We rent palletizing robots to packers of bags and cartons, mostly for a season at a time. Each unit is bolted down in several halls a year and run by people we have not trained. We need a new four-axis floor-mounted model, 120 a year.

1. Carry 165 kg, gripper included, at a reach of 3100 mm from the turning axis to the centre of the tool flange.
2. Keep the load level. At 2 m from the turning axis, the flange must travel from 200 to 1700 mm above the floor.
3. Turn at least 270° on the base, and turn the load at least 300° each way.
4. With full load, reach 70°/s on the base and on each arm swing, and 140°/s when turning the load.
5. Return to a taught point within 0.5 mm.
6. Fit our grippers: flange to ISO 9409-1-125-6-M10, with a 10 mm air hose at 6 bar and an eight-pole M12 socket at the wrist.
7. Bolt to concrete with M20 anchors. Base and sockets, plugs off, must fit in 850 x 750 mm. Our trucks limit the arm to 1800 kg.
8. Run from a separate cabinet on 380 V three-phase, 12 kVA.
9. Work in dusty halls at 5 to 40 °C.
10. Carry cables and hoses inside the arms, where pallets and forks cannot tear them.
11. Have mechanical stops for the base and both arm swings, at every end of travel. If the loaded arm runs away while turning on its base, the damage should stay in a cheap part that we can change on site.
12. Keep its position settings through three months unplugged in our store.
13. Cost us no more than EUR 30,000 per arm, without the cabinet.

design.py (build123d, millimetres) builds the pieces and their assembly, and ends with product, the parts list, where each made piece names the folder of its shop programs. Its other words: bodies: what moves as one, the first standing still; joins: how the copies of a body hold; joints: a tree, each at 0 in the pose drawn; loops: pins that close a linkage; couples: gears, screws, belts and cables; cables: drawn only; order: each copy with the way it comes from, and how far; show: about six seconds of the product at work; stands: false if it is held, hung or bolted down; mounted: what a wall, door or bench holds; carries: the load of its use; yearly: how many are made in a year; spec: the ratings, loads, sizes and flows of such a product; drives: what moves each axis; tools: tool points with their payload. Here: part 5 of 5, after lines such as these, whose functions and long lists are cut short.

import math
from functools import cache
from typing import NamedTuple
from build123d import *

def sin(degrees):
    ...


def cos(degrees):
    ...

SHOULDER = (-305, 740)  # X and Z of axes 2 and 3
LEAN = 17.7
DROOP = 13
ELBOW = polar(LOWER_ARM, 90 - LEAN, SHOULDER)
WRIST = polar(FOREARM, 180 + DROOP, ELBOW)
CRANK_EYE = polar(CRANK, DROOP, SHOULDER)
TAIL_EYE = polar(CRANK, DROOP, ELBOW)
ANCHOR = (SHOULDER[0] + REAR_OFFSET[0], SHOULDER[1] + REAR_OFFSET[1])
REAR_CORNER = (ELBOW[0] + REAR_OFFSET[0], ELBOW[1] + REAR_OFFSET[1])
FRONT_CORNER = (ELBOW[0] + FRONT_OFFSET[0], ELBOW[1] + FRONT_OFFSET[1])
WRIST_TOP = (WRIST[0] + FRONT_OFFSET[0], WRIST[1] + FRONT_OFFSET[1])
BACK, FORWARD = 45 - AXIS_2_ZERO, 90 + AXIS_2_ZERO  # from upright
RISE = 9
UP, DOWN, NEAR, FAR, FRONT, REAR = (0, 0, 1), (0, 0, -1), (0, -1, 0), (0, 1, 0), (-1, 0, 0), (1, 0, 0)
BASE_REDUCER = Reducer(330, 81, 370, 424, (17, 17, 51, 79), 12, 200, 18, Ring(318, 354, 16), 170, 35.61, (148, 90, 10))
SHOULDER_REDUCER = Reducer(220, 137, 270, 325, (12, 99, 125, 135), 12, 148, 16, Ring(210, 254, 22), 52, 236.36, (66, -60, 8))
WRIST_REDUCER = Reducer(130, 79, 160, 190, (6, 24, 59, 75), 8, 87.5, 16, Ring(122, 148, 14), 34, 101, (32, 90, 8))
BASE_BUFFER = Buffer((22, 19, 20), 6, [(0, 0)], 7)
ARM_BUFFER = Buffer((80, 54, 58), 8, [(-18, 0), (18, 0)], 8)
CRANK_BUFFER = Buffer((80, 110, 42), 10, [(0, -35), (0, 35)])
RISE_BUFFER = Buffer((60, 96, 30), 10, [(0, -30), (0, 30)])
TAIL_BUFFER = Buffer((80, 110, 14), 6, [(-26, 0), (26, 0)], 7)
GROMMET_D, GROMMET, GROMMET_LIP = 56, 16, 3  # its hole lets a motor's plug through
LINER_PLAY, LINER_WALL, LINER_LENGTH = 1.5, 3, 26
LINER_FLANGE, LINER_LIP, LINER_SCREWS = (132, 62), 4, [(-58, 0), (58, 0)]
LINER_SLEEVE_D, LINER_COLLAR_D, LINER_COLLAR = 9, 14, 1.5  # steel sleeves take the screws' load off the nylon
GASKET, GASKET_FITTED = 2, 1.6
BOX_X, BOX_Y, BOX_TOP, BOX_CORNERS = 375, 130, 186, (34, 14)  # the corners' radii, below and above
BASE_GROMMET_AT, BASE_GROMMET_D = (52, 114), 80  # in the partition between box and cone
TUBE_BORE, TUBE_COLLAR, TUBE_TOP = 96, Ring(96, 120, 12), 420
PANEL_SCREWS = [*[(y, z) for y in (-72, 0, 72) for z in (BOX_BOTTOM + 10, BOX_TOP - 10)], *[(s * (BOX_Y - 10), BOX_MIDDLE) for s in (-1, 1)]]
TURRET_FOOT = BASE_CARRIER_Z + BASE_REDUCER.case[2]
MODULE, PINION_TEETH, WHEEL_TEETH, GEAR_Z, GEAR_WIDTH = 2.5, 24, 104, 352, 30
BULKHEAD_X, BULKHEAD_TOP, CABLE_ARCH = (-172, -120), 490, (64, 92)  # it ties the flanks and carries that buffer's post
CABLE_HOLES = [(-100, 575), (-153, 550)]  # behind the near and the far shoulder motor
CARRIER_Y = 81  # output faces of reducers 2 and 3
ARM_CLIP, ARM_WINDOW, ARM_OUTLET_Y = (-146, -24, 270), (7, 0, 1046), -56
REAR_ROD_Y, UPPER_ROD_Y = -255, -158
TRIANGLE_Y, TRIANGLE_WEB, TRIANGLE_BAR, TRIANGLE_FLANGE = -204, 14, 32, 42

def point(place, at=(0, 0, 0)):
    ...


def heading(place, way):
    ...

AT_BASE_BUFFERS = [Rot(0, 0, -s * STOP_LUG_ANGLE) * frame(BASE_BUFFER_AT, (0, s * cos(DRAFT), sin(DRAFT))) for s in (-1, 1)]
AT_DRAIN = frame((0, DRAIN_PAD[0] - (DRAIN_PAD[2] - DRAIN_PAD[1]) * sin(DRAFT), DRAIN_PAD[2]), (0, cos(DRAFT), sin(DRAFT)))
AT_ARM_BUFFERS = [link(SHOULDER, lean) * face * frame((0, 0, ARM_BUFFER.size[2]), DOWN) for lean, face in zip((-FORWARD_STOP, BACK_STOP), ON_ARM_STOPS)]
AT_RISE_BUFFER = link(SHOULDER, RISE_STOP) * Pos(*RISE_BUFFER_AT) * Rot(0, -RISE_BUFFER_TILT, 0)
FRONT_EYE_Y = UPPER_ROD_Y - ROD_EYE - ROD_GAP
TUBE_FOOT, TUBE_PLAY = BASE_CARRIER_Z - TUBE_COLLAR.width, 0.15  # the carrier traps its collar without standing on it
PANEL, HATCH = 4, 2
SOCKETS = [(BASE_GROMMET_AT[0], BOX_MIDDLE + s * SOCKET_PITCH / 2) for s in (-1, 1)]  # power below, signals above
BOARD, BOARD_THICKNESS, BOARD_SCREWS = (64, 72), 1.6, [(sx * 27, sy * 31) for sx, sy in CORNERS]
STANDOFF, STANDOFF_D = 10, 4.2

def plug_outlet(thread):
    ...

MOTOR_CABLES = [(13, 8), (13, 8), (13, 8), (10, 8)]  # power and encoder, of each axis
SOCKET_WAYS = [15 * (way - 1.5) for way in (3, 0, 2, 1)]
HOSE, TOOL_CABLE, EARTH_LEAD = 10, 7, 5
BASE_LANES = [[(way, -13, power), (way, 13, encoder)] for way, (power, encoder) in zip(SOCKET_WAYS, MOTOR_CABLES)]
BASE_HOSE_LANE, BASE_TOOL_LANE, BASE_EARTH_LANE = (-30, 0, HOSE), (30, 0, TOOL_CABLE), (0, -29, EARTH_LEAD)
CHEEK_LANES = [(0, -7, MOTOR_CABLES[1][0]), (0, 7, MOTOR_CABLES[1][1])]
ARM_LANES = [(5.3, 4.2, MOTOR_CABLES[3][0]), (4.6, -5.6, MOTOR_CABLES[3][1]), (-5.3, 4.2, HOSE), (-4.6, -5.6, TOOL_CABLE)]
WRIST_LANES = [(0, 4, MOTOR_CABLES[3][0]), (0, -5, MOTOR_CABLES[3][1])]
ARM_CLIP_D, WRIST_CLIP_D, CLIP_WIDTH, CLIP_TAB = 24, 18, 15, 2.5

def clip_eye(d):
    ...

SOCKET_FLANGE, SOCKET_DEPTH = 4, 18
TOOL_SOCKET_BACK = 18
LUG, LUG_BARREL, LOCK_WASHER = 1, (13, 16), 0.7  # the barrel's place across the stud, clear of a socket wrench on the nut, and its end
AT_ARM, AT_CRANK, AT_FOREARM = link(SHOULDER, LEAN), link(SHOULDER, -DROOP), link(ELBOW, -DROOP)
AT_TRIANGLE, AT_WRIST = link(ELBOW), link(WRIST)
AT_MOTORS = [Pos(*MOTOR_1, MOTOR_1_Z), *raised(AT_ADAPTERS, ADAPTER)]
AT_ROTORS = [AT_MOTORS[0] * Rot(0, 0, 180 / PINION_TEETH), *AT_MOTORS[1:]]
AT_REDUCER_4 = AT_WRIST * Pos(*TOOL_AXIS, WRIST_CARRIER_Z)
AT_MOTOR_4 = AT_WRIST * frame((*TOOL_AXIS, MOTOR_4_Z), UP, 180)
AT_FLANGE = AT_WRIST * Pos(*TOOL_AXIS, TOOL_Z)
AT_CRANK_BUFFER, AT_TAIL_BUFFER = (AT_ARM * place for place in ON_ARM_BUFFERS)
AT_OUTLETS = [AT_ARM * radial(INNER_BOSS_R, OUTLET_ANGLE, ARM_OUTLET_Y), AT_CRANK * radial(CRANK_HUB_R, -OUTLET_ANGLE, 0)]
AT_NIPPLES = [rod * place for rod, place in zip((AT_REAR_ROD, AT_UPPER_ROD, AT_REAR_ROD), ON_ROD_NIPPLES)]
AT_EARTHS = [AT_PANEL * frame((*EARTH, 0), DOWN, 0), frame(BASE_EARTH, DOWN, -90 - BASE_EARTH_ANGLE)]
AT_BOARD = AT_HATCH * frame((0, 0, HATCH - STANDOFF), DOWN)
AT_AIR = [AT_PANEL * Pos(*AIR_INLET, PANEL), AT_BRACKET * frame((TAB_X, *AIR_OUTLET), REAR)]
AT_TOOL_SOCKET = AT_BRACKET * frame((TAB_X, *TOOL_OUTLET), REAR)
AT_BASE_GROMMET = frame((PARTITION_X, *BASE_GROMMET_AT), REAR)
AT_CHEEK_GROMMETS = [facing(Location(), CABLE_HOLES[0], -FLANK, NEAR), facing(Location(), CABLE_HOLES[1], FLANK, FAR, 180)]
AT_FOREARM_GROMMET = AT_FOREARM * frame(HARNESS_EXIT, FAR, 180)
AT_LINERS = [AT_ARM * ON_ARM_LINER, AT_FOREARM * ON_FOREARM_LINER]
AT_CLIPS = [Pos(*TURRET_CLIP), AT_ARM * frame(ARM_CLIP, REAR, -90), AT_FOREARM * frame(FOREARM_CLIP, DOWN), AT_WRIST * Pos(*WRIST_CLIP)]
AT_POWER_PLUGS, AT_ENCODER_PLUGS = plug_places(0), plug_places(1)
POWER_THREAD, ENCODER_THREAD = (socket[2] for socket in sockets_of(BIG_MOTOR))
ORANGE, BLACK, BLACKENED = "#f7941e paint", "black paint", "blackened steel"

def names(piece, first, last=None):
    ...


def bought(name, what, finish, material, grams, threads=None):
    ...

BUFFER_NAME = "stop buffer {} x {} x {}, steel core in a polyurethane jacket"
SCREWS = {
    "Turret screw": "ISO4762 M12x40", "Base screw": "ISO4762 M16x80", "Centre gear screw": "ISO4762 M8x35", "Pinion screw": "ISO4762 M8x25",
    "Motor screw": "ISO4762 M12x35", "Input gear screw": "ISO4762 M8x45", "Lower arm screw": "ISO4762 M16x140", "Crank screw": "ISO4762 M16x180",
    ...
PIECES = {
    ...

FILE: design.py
    **bought("Base buffer", BUFFER_NAME.format(*BASE_BUFFER.size), "#d9780f plastic", "steel", 25),
    **bought("Rise buffer", BUFFER_NAME.format(*RISE_BUFFER.size), "black plastic", "steel", 620),
    **bought("Tail buffer", BUFFER_NAME.format(*TAIL_BUFFER.size), "#d9780f plastic", "steel", 420),
    **bought("Arm buffer", BUFFER_NAME.format(*ARM_BUFFER.size), "#d9780f plastic", "steel", 520),
    **bought("Crank buffer", BUFFER_NAME.format(*CRANK_BUFFER.size), "black plastic", "steel", 1200),
    **bought("Plug seal", "copper sealing ring DIN 7603 A 10 x 16 x 1", "copper", "copper", 1),
    **bought("Base grommet", f"split cable grommet with strain relief for a {BASE_GROMMET_D} hole, 11 ways", "black rubber", "rubber NBR", 100),
    **bought("Cheek grommet", f"split cable grommet with strain relief for a {GROMMET_D} hole, 2 ways", "black rubber", "rubber NBR", 55),
    **bought("Forearm grommet", f"split cable grommet with strain relief for a {GROMMET_D} hole, 4 ways", "black rubber", "rubber NBR", 55),
    **bought("Liner sleeve", f"flanged compression limiter for M6, {LINER_SLEEVE_D} x {LINER_LIP}, collar {LINER_COLLAR_D} x {LINER_COLLAR}", "zinc steel", "steel", 2.3),
    **bought("Harness clip", f"rubber-lined cable clamp DIN 3016, {ARM_CLIP_D} x {CLIP_WIDTH}", "zinc steel", "steel", 16),
    **bought("Wrist clip", f"rubber-lined cable clamp DIN 3016, {WRIST_CLIP_D} x {CLIP_WIDTH}", "zinc steel", "steel", 14),
    **{name: {"bought": size, "finish": BLACKENED} for name, size in SCREWS.items()},
    "Wrist reducer screw": {"bought": "ISO4762 M8x50", "finish": ORANGE},
    **bought("Earth lug", "angled ring terminal DIN 46234, 6 mm2 for M6", "nickel", "copper", 3),
    **bought("Earth lock washer", "serrated lock washer DIN 6798 A 6.4", "zinc steel", "steel", 0.3),
    "Earth nut": {"bought": "ISO4032 M6"},
    "Bracket nut": {"bought": "ISO7040 M8"},
    "Standoff": {"bought": f"STANDOFF M3x{STANDOFF}"},
}

MOTOR_PARTS = ["housing", "stator", "brake", "encoder", "seal"]


def motor_still(k):
    """The parts of motor k that don't turn."""
    if k == 4:
        return [*[f"Wrist motor {part}-1" for part in MOTOR_PARTS], *names("Wrist motor bearing", 1, 2)]
    return [*[f"Motor {part}-{k}" for part in MOTOR_PARTS], *names("Motor bearing", 2 * k - 1, 2 * k)]


def motor_fittings(k):
    prefix, copy = ("Wrist motor", 1) if k == 4 else ("Motor", k)
    return [f"{prefix} O-ring-{copy}", *names(f"{prefix} screw", 4 * copy - 3, 4 * copy), f"Power plug-{k}", f"Encoder plug-{k}"]


def reducer_still(prefix, k):
    return [f"{prefix} reducer case-{k}", *names(f"{prefix} main bearing", 2 * k - 1, 2 * k), f"{prefix} reducer seal-{k}"]


def rod_pin_set(k):
    """What is clamped to the link that carries pin k of the levelling rods."""
    return [f"Rod pin-{k}", f"Rod pin screw-{k}", *names("Rod cone", 2 * k - 1, 2 * k), f"Rod spacer-{k}", f"Rod seal ring-{k}"]


def rod_eye_set(k):
    return [*names("Rod cup", 2 * k - 1, 2 * k), f"Rod seal-{k}", f"Rod cap-{k}", *names("Cap screw", 4 * k - 3, 4 * k)]


def liner_set(k):
    return [f"Window liner-{k}", *names("Liner sleeve", 2 * k - 1, 2 * k), *names("Liner screw", 2 * k - 1, 2 * k)]


def grease_plugs(first, last):
    return [*names("Plug seal", first, last), *names("Grease plug", first, last)]


def push_pin_set(k):
    return [f"Push rod pin-{k}", f"Push rod sleeve-{k}", f"Push rod spacer-{k}", f"Sleeve screw-{k}", *names("Pin flange screw", 3 * k - 2, 3 * k), *names("Eye cone", 2 * k - 1, 2 * k)]


BODIES = {
    "base": ["Base-1"],
    "turret": [
        "Turret-1", *reducer_still("Base", 1), "Base O-ring-1", *names("Turret screw", 1, 18), "Tube seal-1",
        *[copy for k in (1, 2, 3) for copy in motor_still(k) + motor_fittings(k)],
        *reducer_still("Shoulder", 1), *reducer_still("Shoulder", 2), *names("Shoulder O-ring", 1, 2),
        *names("Motor adapter", 1, 2), *names("Adapter screw", 1, 32), *grease_plugs(1, 4), *names("Taper plug", 1, 4), *rod_pin_set(1),
        "Stop block-1", "Stop pin-1", "Stop set screw-1", *names("Stop block screw", 1, 2), *names("Arm buffer", 1, 2), *names("Arm buffer screw", 1, 4),
        "Rise buffer-1", *names("Buffer screw", 1, 2), *names("Cheek grommet", 1, 2), "Harness clip-1", "Clip screw-1",
        "Near guard-1", "Far guard-1", *names("Guard screw", 1, 4),
    ],
    "centre gear": ["Centre gear-1", "Base reducer input-1", *names("Centre gear screw", 1, 6)],
    "rotor 1": ["Motor rotor-1", "Motor key-1", "Pinion-1", "Pinion washer-1", "Pinion screw-1"],
    **{f"rotor {k}": [f"Motor rotor-{k}", f"Motor key-{k}", f"Shoulder input gear-{k - 1}", f"Input gear screw-{k - 1}"] for k in (2, 3)},
    "lower arm": [
        "Lower arm-1", "Shoulder reducer carrier-1", *names("Lower arm screw", 1, 12), "Carrier dowel-2", "Crank bearing outer-1", "Taper plug-5",
        "Crank buffer-1", *names("Buffer screw", 3, 4), "Tail buffer-1", *names("Small buffer screw", 3, 4),
        "Elbow shaft-1", *names("Elbow flange", 1, 2), *names("Elbow flange screw", 1, 12), *names("Elbow cone", 1, 2), "Elbow spacer-1", "Elbow cap-1", "Shaft screw-1",
        *names("Triangle cone", 1, 2), "Triangle spacer-1", "Triangle washer-1", "Triangle screw-1", "Harness clip-2", "Clip screw-2", *liner_set(1),
    ],
    "crank": [
        "Crank-1", "Crank hub-1", "Hub dowel-1", "Crank bearing inner-1", "Shoulder reducer carrier-2", *names("Crank screw", 1, 12), *push_pin_set(1),
        "Near weight-1", "Far weight-1", *names("Weight dowel", 1, 4), "Near weight screw-1", *names("Weight screw", 1, 2), "Taper plug-6",
    ],
    "push rod": ["Push rod-1", *names("Eye cup", 1, 4), *names("Eye seal", 1, 4)],
    "forearm": [
        "Forearm-1", *push_pin_set(2), *names("Elbow cup", 1, 2), *names("Elbow seal", 1, 2), *names("Wrist cup", 1, 2), "Wrist seal-1", "Wrist cap-1", *names("Cap screw", 21, 24),
        *liner_set(2), "Harness clip-3", "Clip screw-3", "Forearm grommet-1",
    ],
    "triangle": ["Triangle-1", *names("Triangle cup", 1, 2), "Triangle seal-1", "Triangle cap-1", *names("Cap screw", 17, 20), *rod_pin_set(2), *rod_eye_set(3)],
    "rear rod": ["Rear rod-1", *rod_eye_set(1), *rod_eye_set(2), "Grease nipple-1", "Grease nipple-3"],
    "upper rod": ["Upper rod-1", *rod_pin_set(3), *rod_eye_set(4), "Grease nipple-2"],
    "wrist": [
        "Wrist housing-1", "Wrist shaft-1", *names("Wrist cone", 1, 2), "Wrist spacer-1", "Wrist seal ring-1", "Wrist hub-1", "Shaft screw-2", *rod_pin_set(4),
        *reducer_still("Wrist", 1), "Wrist O-ring-1", *names("Wrist reducer screw", 1, 16), *motor_still(4), *motor_fittings(4),
        "Air bracket-1", *names("Bracket screw", 1, 3), *names("Bracket nut", 1, 3), "Air coupling-2", "Air nut-2", "Tool socket-1", "Tool socket nut-1", *grease_plugs(6, 6), "Wrist clip-1", "Clip screw-4",
    ],
    "rotor 4": ["Wrist motor rotor-1", "Wrist motor key-1", "Wrist input gear-1", "Wrist gear screw-1"],
    "flange": ["Tool flange-1", "Wrist reducer carrier-1", "Flange dowel-1", *names("Flange screw", 1, 12), *grease_plugs(7, 7)],
}

# Seals and grommets are sold oversize for their bores and drawn as they sit
PRESSED = {
    "Base-1": ["Base grommet-1", "Carrier dowel-1"],
    "Turret-1": ["Tube seal-1", *names("Cheek grommet", 1, 2)],
    "Lower arm-1": ["Carrier dowel-2"],
    "Crank hub-1": ["Crank bearing inner-1", "Hub dowel-1"],
    "Crank-1": names("Weight dowel", 1, 4),
    "Tool flange-1": ["Flange dowel-1"],
    "Push rod-1": [*names("Eye cup", 1, 4), *names("Eye seal", 1, 4)],
    "Forearm-1": [*names("Elbow cup", 1, 2), *names("Elbow seal", 1, 2), *names("Wrist cup", 1, 2), "Wrist seal-1", "Forearm grommet-1"],
    "Triangle-1": [*names("Triangle cup", 1, 2), "Triangle seal-1", *names("Rod cup", 5, 6), "Rod seal-3"],
    "Rear rod-1": [*names("Rod cup", 1, 4), *names("Rod seal", 1, 2)],
    "Upper rod-1": [*names("Rod cup", 7, 8), "Rod seal-4"],
    "Battery hatch-1": names("Standoff", 1, 4),
}


def pivot(centre, y=0):
    return [centre[0], y, centre[1]]


def hinge(name, on, moves, at, axis=FAR, **more):
    return {"name": name, "type": "hinge", "on": on, "moves": moves, "at": at, "axis": list(axis), **more}


# The controller keeps the angle between the arms within FOLDED and OPENED, and buffers on the lower arm stand 2 degrees past FOLDED and 1 past OPENED.
# So axis 3 has its lowest 9 degrees only once axis 2 has leaned further than its "after"; the two ranges are listed apart
FOLDED, OPENED = 25, 160
ARM_ANGLE = 90 - LEAN - DROOP
FOREARM_RISE, FOREARM_TRAVEL = DROOP + RISE, 144
AXIS_2_RANGE = [LEAN - BACK, LEAN + FORWARD]
AXIS_3_RANGE = [FOREARM_RISE - FOREARM_TRAVEL, FOREARM_RISE]
TOOL_POINT = point(AT_FLANGE)

JOINTS = [
    hinge("axis 1", "base", "turret", [0, 0, TURRET_FOOT], UP, range=[-150, 150]),
    hinge("axis 2", "turret", "lower arm", pivot(SHOULDER, -CARRIER_Y), NEAR, range=AXIS_2_RANGE, after={"axis 3": FOLDED - ARM_ANGLE - AXIS_2_RANGE[0]}),
    hinge("axis 3", "turret", "crank", pivot(SHOULDER, CARRIER_Y), range=AXIS_3_RANGE, after={"axis 2": OPENED - ARM_ANGLE - FOREARM_RISE}),
    hinge("elbow", "lower arm", "forearm", pivot(ELBOW)),
    hinge("crank eye", "crank", "push rod", pivot(CRANK_EYE)),
    hinge("triangle hub", "lower arm", "triangle", pivot(ELBOW, TRIANGLE_Y)),
    hinge("anchor", "turret", "rear rod", pivot(ANCHOR, REAR_ROD_Y)),
    hinge("front corner", "triangle", "upper rod", pivot(FRONT_CORNER, FRONT_EYE_Y)),
    hinge("wrist pivot", "forearm", "wrist", pivot(WRIST)),
    hinge("axis 4", "wrist", "flange", point(AT_REDUCER_4), UP, range=[-360, 360]),
    hinge("centre gear", "base", "centre gear", [0, 0, GEAR_Z], UP),
    *[hinge(f"rotor {k + 1}", "wrist" if k == 3 else "turret", f"rotor {k + 1}", point(place), heading(place, UP)) for k, place in enumerate([*AT_MOTORS, AT_MOTOR_4])],
]
LOOPS = [
    {"between": ["push rod", "forearm"], "at": pivot(TAIL_EYE), "axis": list(FAR)},
    {"between": ["rear rod", "triangle"], "at": pivot(REAR_CORNER, REAR_ROD_Y), "axis": list(FAR)},
    {"between": ["upper rod", "wrist"], "at": pivot(WRIST_TOP, UPPER_ROD_Y), "axis": list(FAR)},
]
COUPLES = [
    {"follows": "centre gear", "drive": "axis 1", "ratio": 1 - BASE_REDUCER.ratio, "between": ["Base reducer input-1", "Base reducer case-1"], "unit": True},
    {"follows": "rotor 1", "drive": "centre gear", "ratio": WHEEL_TEETH / PINION_TEETH * BASE_REDUCER.ratio / (1 - BASE_REDUCER.ratio), "between": ["Pinion-1", "Centre gear-1"]},
    {"follows": "rotor 2", "drive": "axis 2", "ratio": SHOULDER_REDUCER.ratio, "between": ["Shoulder input gear-1", "Shoulder reducer carrier-1"], "unit": True},
    {"follows": "rotor 3", "drive": "axis 3", "ratio": SHOULDER_REDUCER.ratio, "between": ["Shoulder input gear-2", "Shoulder reducer carrier-2"], "unit": True},
    {"follows": "rotor 4", "drive": "axis 4", "ratio": WRIST_REDUCER.ratio, "between": ["Wrist input gear-1", "Wrist reducer carrier-1"], "unit": True},
]
# Each rating is the reducer's; the motors, at 85 % through the gearing, give 4590, 7030 and 815 N m without a pause, and their current is limited to the reducer's peak.
# Axes 2 and 3 have their reducer's rating at their full 13.3 rpm: 4900 x (15 / 13.3) ^ 0.3. Their motors give that without a pause up to 72 degrees a second,
# and at 80 run 11 % over their 7.5 kW, for the second or two that the stroke lasts. The full load, with the lower arm level, asks 5070 N m of axis 2; its peak is for speeding up
DRIVES = [
    {"joint": "axis 1", "by": ["Motor stator-1", "Motor rotor-1"], "rated": 3100, "peak": 7800, "speed": 80, "brake": True},
    {"joint": "axis 2", "by": ["Motor stator-2", "Motor rotor-2"], "rated": 5080, "peak": 12200, "speed": 80, "brake": True},
    {"joint": "axis 3", "by": ["Motor stator-3", "Motor rotor-3"], "rated": 5080, "peak": 12200, "speed": 80, "brake": True},
    {"joint": "axis 4", "by": ["Wrist motor stator-1", "Wrist motor rotor-1"], "rated": 780, "peak": 1960, "speed": 160, "brake": True},
]


# ---------------------------------------------------------------- Harness
TUBE_LANES = [[(-12, 35), (16, 38)], [(-10, -35), (10, -36)], [(-28, 22), (-8, 16)], [(-36, 0), (-20, 12)]]
TUBE_HOSE_LANE, TUBE_TOOL_LANE = (-32, -15), (-16, -10)
BATTERY_PLUGS, BATTERY_PLUG_HEIGHT = [(-15 + 10 * k, 27) for k in range(4)], 7
SOCKET_BACK = BOX_X + GASKET_FITTED + PANEL - SOCKET_DEPTH
# The middle of the arm's bundle, as (place, way). Its bows are the slack that axis 2, the elbow and the wrist pivot take up.
# It is clamped on each side of the elbow. A loose coil in the lower arm and a bow in the forearm hold 290 of slack, of which the opened arms take 160.
UNDER_THE_SHOULDER = [((-284, 12, 478), (-1, 0, 0.9))]
ROUND_THE_HUB = [((-64, 0, -141), (-1, 0, 0.6)), ((-143, 0, 20), UP)]
UP_THE_ARM = [
    ((-88, -62, 390), (1.1, 0, 1)), ((4, 0, 500), (0, 1, 1)), ((-46, 72, 605), (-0.8, 0, 1)), ((-92, 0, 705), (0.1, -1.1, 1)), ((-28, -70, 810), (0.8, 0, 1)), ((16, -20, 925), (0, 0.5, 1)),
    ((*ARM_WINDOW[:2], ARM_WINDOW[2] - LINER_LENGTH), UP), ((2, 0, 1076), (-0.35, 0, 1)),
]
INTO_THE_FOREARM = [((-156, 0, -8), (-0.15, 0, 1)), ((-166, 0, 60), (-0.15, 0, 1)), ((-270, 0, 180), FRONT)]

DOWN_THE_FOREARM = [((-760, -10, 100), (-1, 0, -0.3)), ((-1130, -22, 30), FRONT)]
PAST_THE_NOSE = [((-1255, 130, 24), FRONT)]


def lead(body, at, way, place=Location()):
    return [body, point(place, at), heading(place, way)]


def bundled(body, place, stations, lane):
    """One cable of the arm's bundle."""
    leads = []
    for at, way in stations:
        up = Vector(FAR).cross(Vector(way)).normalized()
        leads.append(lead(body, Vector(at) + Vector(way).normalized().cross(up) * lane[0] + up * lane[1], way, place))
    return leads


def through_grommet(body, place, lane, inward=False):
    faces = [lead(body, (*lane[:2], z), DOWN if inward else UP, place) for z in (-GROMMET, GROMMET_LIP)]
    return faces[::-1] if inward else faces


def through_clip(body, place, d, lane):
    y, z = clip_eye(d)
    return bundled(body, place, [((x * CLIP_WIDTH / 2, y, z), FRONT) for x in (1, -1)], lane)


def through_the_base(lane, tube_lane):
    return [*through_grommet("base", AT_BASE_GROMMET, lane, True), lead("turret", (*tube_lane, TUBE_FOOT - 10), UP), lead("turret", (*tube_lane, TUBE_TOP - 10), UP)]


def through_cheek(k, j):
    s, (_, up, _), (x, z) = (-1, 1)[k - 1], CHEEK_LANES[j], CABLE_HOLES[k - 1]
    past_the_post = lead("turret", ((-48, -72)[k - 1], s * 68, BULKHEAD_TOP + 6 + 1.4 * up), ((-0.5, -1)[k - 1], 0.5 * s, 0.9))
    return [past_the_post, *through_grommet("turret", AT_CHEEK_GROMMETS[k - 1], CHEEK_LANES[j]), lead("turret", (-119, s * 275, 580 + up), (0, s, 0.6 * (k - 1)))]


def along_the_arm(lane):
    """In front of the crank's hub, up the lower arm, across the elbow, down the forearm and out of its far side."""
    return [
        *through_clip("turret", AT_CLIPS[0], ARM_CLIP_D, lane),
        *bundled("turret", Location(), UNDER_THE_SHOULDER, lane),
        *bundled("lower arm", AT_ARM, ROUND_THE_HUB, lane),
        *through_clip("lower arm", AT_CLIPS[1], ARM_CLIP_D, lane),
        *bundled("lower arm", AT_ARM, UP_THE_ARM, lane),
        *bundled("forearm", AT_FOREARM, INTO_THE_FOREARM, lane),
        *through_clip("forearm", AT_CLIPS[2], ARM_CLIP_D, (-lane[0], -lane[1])),
        *bundled("forearm", AT_FOREARM, DOWN_THE_FOREARM, lane),
        *through_grommet("forearm", AT_FOREARM_GROMMET, lane),
        *bundled("forearm", AT_FOREARM, PAST_THE_NOSE, lane),
    ]


def motor_cable(k, j):
    """Of axis k + 1: j is 0 for power and brake, 1 for encoder and temperature sensor."""
    socket = lead("base", (SOCKET_BACK, SOCKETS[j][0] + SOCKET_WAYS[k], SOCKETS[j][1]), FRONT)
    way = [] if k == 0 else through_cheek(k, j) if k < 3 else [*along_the_arm(ARM_LANES[j]), *through_clip("wrist", AT_CLIPS[3], WRIST_CLIP_D, WRIST_LANES[j])]
    plug = lead("wrist" if k == 3 else "turret", plug_outlet((POWER_THREAD, ENCODER_THREAD)[j]), FRONT, (AT_POWER_PLUGS, AT_ENCODER_PLUGS)[j][k])
    return {"d": MOTOR_CABLES[k][j], "finish": "black rubber", "through": [socket, *through_the_base(BASE_LANES[k][j], TUBE_LANES[k][j]), *way, plug]}


HOSE_WAY = [
    lead("base", (0, 0, -20), DOWN, AT_AIR[0]),
    *through_the_base(BASE_HOSE_LANE, TUBE_HOSE_LANE),
    *along_the_arm(ARM_LANES[2]),
    lead("wrist", (20, 150, -50), (-0.4, 0, -1), AT_WRIST),
    lead("wrist", (26, 14, -114), NEAR, AT_WRIST),
    lead("wrist", (0, 0, 16), DOWN, AT_AIR[1]),
]
EARTH_WAYS = [
    [lead("base", (SOCKET_BACK, SOCKETS[0][0] - 36, SOCKETS[0][1] - 11), FRONT), lead("base", (SOCKET_BACK - 30, -13, 40), NEAR)],
    [lead("base", (SOCKET_BACK, SOCKETS[0][0], SOCKETS[0][1] - 13), FRONT), *through_grommet("base", AT_BASE_GROMMET, BASE_EARTH_LANE, True), lead("base", (165, 88, 84), (-1, 0.6, 0))],
]
TOOL_WAY = [
    lead("base", (SOCKET_BACK, SOCKETS[1][0] + 26, SOCKETS[1][1] - 11), FRONT),
    *through_the_base(BASE_TOOL_LANE, TUBE_TOOL_LANE),
    *along_the_arm(ARM_LANES[3]),
    lead("wrist", (4, 136, -50), (-0.4, 0, -1), AT_WRIST),
    lead("wrist", (8, 26, -108), NEAR, AT_WRIST),
    lead("wrist", (0, 0, TOOL_SOCKET_BACK), DOWN, AT_TOOL_SOCKET),
]

# Supply: the cabinet, which is sold beside the arm, takes 3 x 380 V, 12 kVA. It holds the fuses, the drives, the 24 V supply and the two-channel stop circuit,
#   whose contactors cut the drives and let the brakes close. The arm's wiring ends at the power socket and the signal socket.
#   The links and the crank have no guards: the robot works inside a fence, whose gate switch is part of that stop circuit.
# Rail 380 V, from drives 1 to 3: 21 A rated, limited to 37 A at the reducers' peak; nine 40 A poles of the power socket, cable 4 x 4 + 2 x 1 mm2 (d 13), power plugs 1 to 3.
# Rail 380 V, from drive 4: 5.8 A rated, limited to 14 A; the other three 40 A poles, cable 4 x 1.5 + 2 x 0.75 mm2 (d 10), power plug 4.
# Rail 24 V, 5 A, from the cabinet's four brake relays: 1.2 A to each of brakes 1 to 3 and 0.7 A to brake 4; eight 10 A poles of the power socket, the pair in each power cable.
# Rail 5 V, 0.2 A, from each drive's encoder input: signal socket, screened cable 4 x 2 x 0.25 mm2 (d 8), encoder plugs 1 to 4; one pair is the winding's thermistor.
# Rail 3.6 V, under 1 mA, from the battery board's two lithium cells, behind diodes and a fuse: one two-core lead (d 3) for each encoder, spliced in at the signal socket.
# Rail 24 V, 2 A, fused, from the cabinet's I/O board, for the gripper: supply and return, two valve outputs and four sensor inputs; eight poles of the signal socket,
#   cable 8 x 0.34 mm2 (d 7), tool socket at the wrist. The stop circuit leaves this rail on, so that the gripper keeps its load.
# Earth: two leads of 6 mm2 (d 5) from the power socket, one to the earth screw in the base's casting and one to that in the plate. Each motor's power cable earths it and the casting that it is screwed to.
# Air, 6 bar: one hose from the coupling on the plate to the one at the wrist; the valve belongs to the gripper, and is switched through the tool socket.
CABLES = [
    *[motor_cable(k, j) for k in range(4) for j in (0, 1)],
    {"d": HOSE, "finish": "black rubber", "through": HOSE_WAY},
    {"d": TOOL_CABLE, "finish": "black rubber", "through": TOOL_WAY},
    *[
        {"d": 3, "finish": "red plastic", "through": [lead("base", (x, y, BOARD_THICKNESS + BATTERY_PLUG_HEIGHT), UP, AT_BOARD), lead("base", (SOCKET_BACK - 44, 0, 150 + 3 * k), FAR), lead("base", (SOCKET_BACK, SOCKETS[1][0] + SOCKET_WAYS[k], SOCKETS[1][1] + 11), REAR)]}
        for k, (x, y) in enumerate(BATTERY_PLUGS)
    ],
    *[{"d": EARTH_LEAD, "finish": "green plastic", "through": [*way, lead("base", (0, LUG_BARREL[0], LOCK_WASHER + LUG_BARREL[1]), DOWN, place)]} for way, place in zip(EARTH_WAYS, AT_EARTHS)],
]


# ---------------------------------------------------------------- Order of assembly
def put(copies, way=None, travel=60):
    copies = [copies] if isinstance(copies, str) else copies
    return {"put": copies, **({"from": list(way), "travel": travel} if way else {})}


def group(name, *steps):
    return {"group": name, "steps": list(steps)}


def bearing(prefix, k):
    return [f"{prefix} cone-{k}", f"{prefix} cup-{k}"]


def motor_group(k, place, gear, *fastening):
    prefix, copy = ("Wrist motor", 1) if k == 4 else ("Motor", k)
    shaft_end, socket_side = heading(place, DOWN), heading(place if k > 1 else AT_MOTORS[0], NEAR)
    return group(
        f"motor {k}",
        put([*motor_still(k), f"{prefix} rotor-{copy}"]),
        put(f"{prefix} key-{copy}", heading(place, REAR), 20),
        put(gear, shaft_end, 110),
        *[put(piece, shaft_end, 70) for piece in fastening],
        put(f"{prefix} O-ring-{copy}", shaft_end, 120),
        put([f"Power plug-{k}", f"Encoder plug-{k}"], socket_side, 30),
    )


def reducer_group(name, prefix, k, out, *more):
    return group(name, put([*reducer_still(prefix, k), f"{prefix} reducer carrier-{k}", *more]), put(f"{prefix} O-ring-{k}", out, 30))


def fill_rod_eye(k):
    return [put(bearing("Rod", 2 * k - 1), NEAR), put(f"Rod spacer-{k}", FAR), put(bearing("Rod", 2 * k), FAR), put(f"Rod seal-{k}", FAR), put(f"Rod seal ring-{k}", FAR)]


def pin_rod_eye(k):
    return [put(f"Rod pin-{k}", NEAR, 80), put(f"Rod pin screw-{k}", NEAR, 100), put(f"Rod cap-{k}", NEAR, 20), put(names("Cap screw", 4 * k - 3, 4 * k), NEAR, 20)]


def fill_push_eye(k):
    first, second = 2 * k - 1, 2 * k
    return [put(bearing("Eye", first), NEAR), put(f"Push rod spacer-{k}", FAR), put(bearing("Eye", second), FAR), put(f"Eye seal-{first}", NEAR), put(f"Eye seal-{second}", FAR)]


def pin_push_eye(k):
    return [put(f"Push rod pin-{k}", NEAR, 110), put(names("Pin flange screw", 3 * k - 2, 3 * k), NEAR, 20), put(f"Push rod sleeve-{k}", FAR, 45), put(f"Sleeve screw-{k}", FAR, 40)]


def plug_grease(first, last, out):
    return [put(names(piece, first, last), out, 30) for piece in ("Plug seal", "Grease plug")]


def screw_on(buffer, screws, place, travel=60):
    return [put(buffer, heading(place, UP)), put(screws, heading(place, UP), travel)]


def fit_liner(k):
    return [put(copy, heading(AT_LINERS[k - 1], UP)) for copy in liner_set(k)]


def clip_harness(k, clip, travel=40):
    return [put(piece, heading(AT_CLIPS[k - 1], UP), travel) for piece in (clip, f"Clip screw-{k}")]


def shoulder_drive(k, out, screws):
    return [
        reducer_group(f"reducer {k}", "Shoulder", k - 1, out),
        put(f"@reducer {k}", out, 160),
        put(names(screws, 1, 12), out, 200),
        put(f"Motor adapter-{k - 1}", out),
        put(names("Adapter screw", 16 * k - 31, 16 * k - 16), out, 80),
        put(names("Taper plug", 2 * k - 3, 2 * k - 2), out, 30),
        put(f"Cheek grommet-{k - 1}", out, 30),
        motor_group(k, AT_ROTORS[k - 1], f"Shoulder input gear-{k - 1}", f"Input gear screw-{k - 1}"),
        put(f"@motor {k}", out, 120),
        put(names("Motor screw", 4 * k - 3, 4 * k), out, 240),
    ]


# The harness is drawn in last, before the panel closes; its split grommets and clips are listed where they first can go on
ORDER = [
    put("Base-1"),
    put("Cable tube-1", UP),
    put("Base grommet-1", REAR, 140),
    put("Carrier dowel-1", UP),
    *[step for k, place in enumerate(AT_BASE_BUFFERS, 1) for step in screw_on(f"Base buffer-{k}", f"Small buffer screw-{k}", place)],
    *plug_grease(5, 5, heading(AT_DRAIN, UP)),
    reducer_group("reducer 1", "Base", 1, UP, "Base reducer input-1"),
    group(
        "turret",
        put("@reducer 1"),
        put("Tube O-ring-1", DOWN, 30),
        put("Centre gear-1", UP),
        put(names("Centre gear screw", 1, 6), UP),
        put("Turret-1", UP, 100),
        put(names("Turret screw", 1, 18), DOWN, 90),
        put("Tube seal-1", UP, 30),
    ),
    put("@turret", UP, 200),
    put(names("Base screw", 1, 18), DOWN, 260),
    *[put(f"Earth {part}-2", DOWN, 220) for part in ("lock washer", "lug", "screw")],
    put("Stop block-1", UP),
    put(names("Stop block screw", 1, 2), UP),
    put("Stop pin-1", UP, 160),
    put("Stop set screw-1", REAR, 20),
    *plug_grease(1, 3, UP), *plug_grease(4, 4, FAR),
    *[step for k, place in enumerate(AT_ARM_BUFFERS, 1) for step in screw_on(f"Arm buffer-{k}", names("Arm buffer screw", 2 * k - 1, 2 * k), place, 100)],
    *screw_on("Rise buffer-1", names("Buffer screw", 1, 2), AT_RISE_BUFFER),
    *clip_harness(1, "Harness clip-1"),
    motor_group(1, AT_ROTORS[0], "Pinion-1", "Pinion washer-1", "Pinion screw-1"),
    put("@motor 1", UP, 300),
    put(names("Motor screw", 1, 4), UP, 240),
    group("crank", put("Crank-1"), put("Taper plug-6", heading(AT_OUTLETS[1], UP), 20)),
    group("hub", put("Crank hub-1"), put("Hub dowel-1", FAR, 90), put(["Crank bearing inner-1", "Crank bearing outer-1"], NEAR, 70)),
    group(
        "lower arm",
        put("Lower arm-1"),
        put("Carrier dowel-2", NEAR),
        *screw_on("Crank buffer-1", names("Buffer screw", 3, 4), AT_CRANK_BUFFER),
        *screw_on("Tail buffer-1", names("Small buffer screw", 3, 4), AT_TAIL_BUFFER),
        *clip_harness(2, "Harness clip-2"),
        *fit_liner(1),
        put("Taper plug-5", heading(AT_OUTLETS[0], UP), 20),
        put("@crank", heading(AT_CRANK, REAR), 320),
        put("@hub", FAR, 120),
    ),
    put("@lower arm", (cos(120), 0, sin(120)), 700),  # up and forward, past the bracket of its buffers
    *shoulder_drive(2, NEAR, "Lower arm screw"),
    *shoulder_drive(3, FAR, "Crank screw"),
    group(
        "forearm",
        put("Forearm-1"), put("Forearm grommet-1", FAR, 30),
        *fit_liner(2), *clip_harness(3, "Harness clip-3", 210),
        put(bearing("Elbow", 1), NEAR), put("Elbow spacer-1", FAR, 130), put(bearing("Elbow", 2), FAR), put("Elbow seal-1", NEAR), put("Elbow seal-2", FAR),
        put(bearing("Wrist", 1), FAR), put("Wrist spacer-1", NEAR, 120), put(bearing("Wrist", 2), NEAR), put("Wrist seal-1", NEAR), put("Wrist seal ring-1", NEAR),
    ),
    put("@forearm", heading(AT_ARM, UP), 260),
    put("Elbow flange-1", NEAR, 100), put("Elbow flange-2", FAR, 100),
    put(names("Elbow flange screw", 1, 6), NEAR), put(names("Elbow flange screw", 7, 12), FAR),
    put("Elbow shaft-1", NEAR, 320), put("Elbow cap-1", FAR), put("Shaft screw-1", FAR),
    group("push rod", put("Push rod-1"), *fill_push_eye(1), *fill_push_eye(2)),
    put("@push rod", (cos(45), 0, sin(45)), 200),
    *pin_push_eye(1), *pin_push_eye(2),
    group("triangle", put("Triangle-1"), put(bearing("Triangle", 1), NEAR), put("Triangle spacer-1", FAR), put(bearing("Triangle", 2), FAR), put("Triangle seal-1", FAR), *fill_rod_eye(3)),
    put("@triangle", NEAR, 80),
    put("Triangle washer-1", NEAR), put("Triangle screw-1", NEAR), put("Triangle cap-1", NEAR), put(names("Cap screw", 17, 20), NEAR, 20),
    group("rear rod", put("Rear rod-1"), put(["Grease nipple-1", "Grease nipple-3"], heading(AT_NIPPLES[0], UP), 20), *fill_rod_eye(1), *fill_rod_eye(2)),
    put("@rear rod", NEAR),
    *pin_rod_eye(1), *pin_rod_eye(2),
    reducer_group("reducer 4", "Wrist", 1, UP),
    group("flange", put("Tool flange-1"), put("Flange dowel-1", UP, 30)),
    motor_group(4, AT_MOTOR_4, "Wrist input gear-1", "Wrist gear screw-1"),
    group("air outlet", put("Air bracket-1"), put(["Air coupling-2", "Tool socket-1"], REAR, 30), put(["Air nut-2", "Tool socket nut-1"], FRONT, 20)),
    group(
        "wrist",
        put("Wrist housing-1"),
        put("@reducer 4", DOWN), put(names("Wrist reducer screw", 1, 16), DOWN, 80),
        put("@flange", DOWN), put(names("Flange screw", 1, 12), DOWN), *plug_grease(7, 7, DOWN),
        put("@motor 4", UP, 380), put(names("Wrist motor screw", 1, 4), UP, 200),
        put("@air outlet", FAR), put(names("Bracket screw", 1, 3), NEAR), put(names("Bracket nut", 1, 3), FAR, 20),
        *plug_grease(6, 6, FAR), *clip_harness(4, "Wrist clip-1"),
    ),
    put("@wrist", DOWN, 400),
    put("Wrist shaft-1", FAR, 230), put("Wrist hub-1", NEAR), put("Shaft screw-2", NEAR, 80), put("Wrist cap-1", FAR), put(names("Cap screw", 21, 24), FAR, 20),
    group("upper rod", put("Upper rod-1"), put("Grease nipple-2", heading(AT_NIPPLES[1], UP), 20), *fill_rod_eye(4)),
    put("@upper rod", UP, 150),
    *pin_rod_eye(3), *pin_rod_eye(4),
    put(names("Weight dowel", 1, 2), NEAR, 30), put(names("Weight dowel", 3, 4), FAR, 30),
    {"put": ["Near weight-1"], "path": [[0, -18, 0], [480 * v for v in heading(AT_CRANK, REAR)]]}, put("Near weight screw-1", FAR, 150),
    put("Far weight-1", FAR), put(names("Weight screw", 1, 2), FAR, 320),
    group("batteries", put("Battery hatch-1"), put(names("Standoff", 1, 4), REAR, 20), put("Battery board-1", FRONT, 20), put(names("Board screw", 1, 4), FRONT, 20)),
    group(
        "panel",
        put("Connector plate-1"),
        put("Hatch gasket-1", REAR, 20),
        put(["Power socket-1", "Signal socket-1", "Air coupling-1", "Earth screw-1", "@batteries"], REAR, 50),
        put([*names("Socket screw", 1, 8), *names("Hatch screw", 1, 4)], REAR, 40), put("Air nut-1", FRONT, 30),
        *[put(f"Earth {part}-1", FRONT, 30) for part in ("lock washer", "lug", "nut")],
    ),
    put("Panel gasket-1", REAR, 20), put("@panel", REAR), put(names("Panel screw", 1, len(PANEL_SCREWS)), REAR, 30),
    put("Near guard-1", NEAR, 260), put(names("Guard screw", 1, 2), NEAR, 30),
    put("Far guard-1", FAR, 260), put(names("Guard screw", 3, 4), FAR, 30),
]

product = {
    "name": "Four-axis palletizing robot, 165 kg at 3100 mm",
    "yearly": 120,
    "pieces": PIECES,
    "bodies": BODIES,
    "joins": [[copy, seat, "press"] for seat, pressed in PRESSED.items() for copy in pressed],
    "joints": JOINTS,
    "loops": LOOPS,
    "couples": COUPLES,
    "drives": DRIVES,
    "tools": [{"on": "Tool flange-1", "at": TOOL_POINT, "payload_kg": 165}],
    "carries": [{"on": ["Tool flange-1"], "newtons": 1620}],
    "cables": CABLES,
    "order": ORDER,
    "show": [
        {"move": {"axis 1": 45, "axis 2": 55, "axis 3": -32}, "seconds": 1.1},
        {"move": {"axis 2": 15, "axis 3": 8}, "seconds": 0.8},
        {"move": {"axis 1": -110, "axis 4": 245}, "seconds": 2},
        {"move": {"axis 2": 72, "axis 3": -18}, "seconds": 0.9},
        {"move": {"axis 1": 0, "axis 2": 0, "axis 3": 0, "axis 4": 0}, "seconds": 1.6},
    ],
    "stands": False,
    "mounted": ["Base-1"],
    "spec": {"grams": 1600000, "volts": 380, "watts": 12000, "mates": [["Tool flange-1", "PCD 125"]]},
}
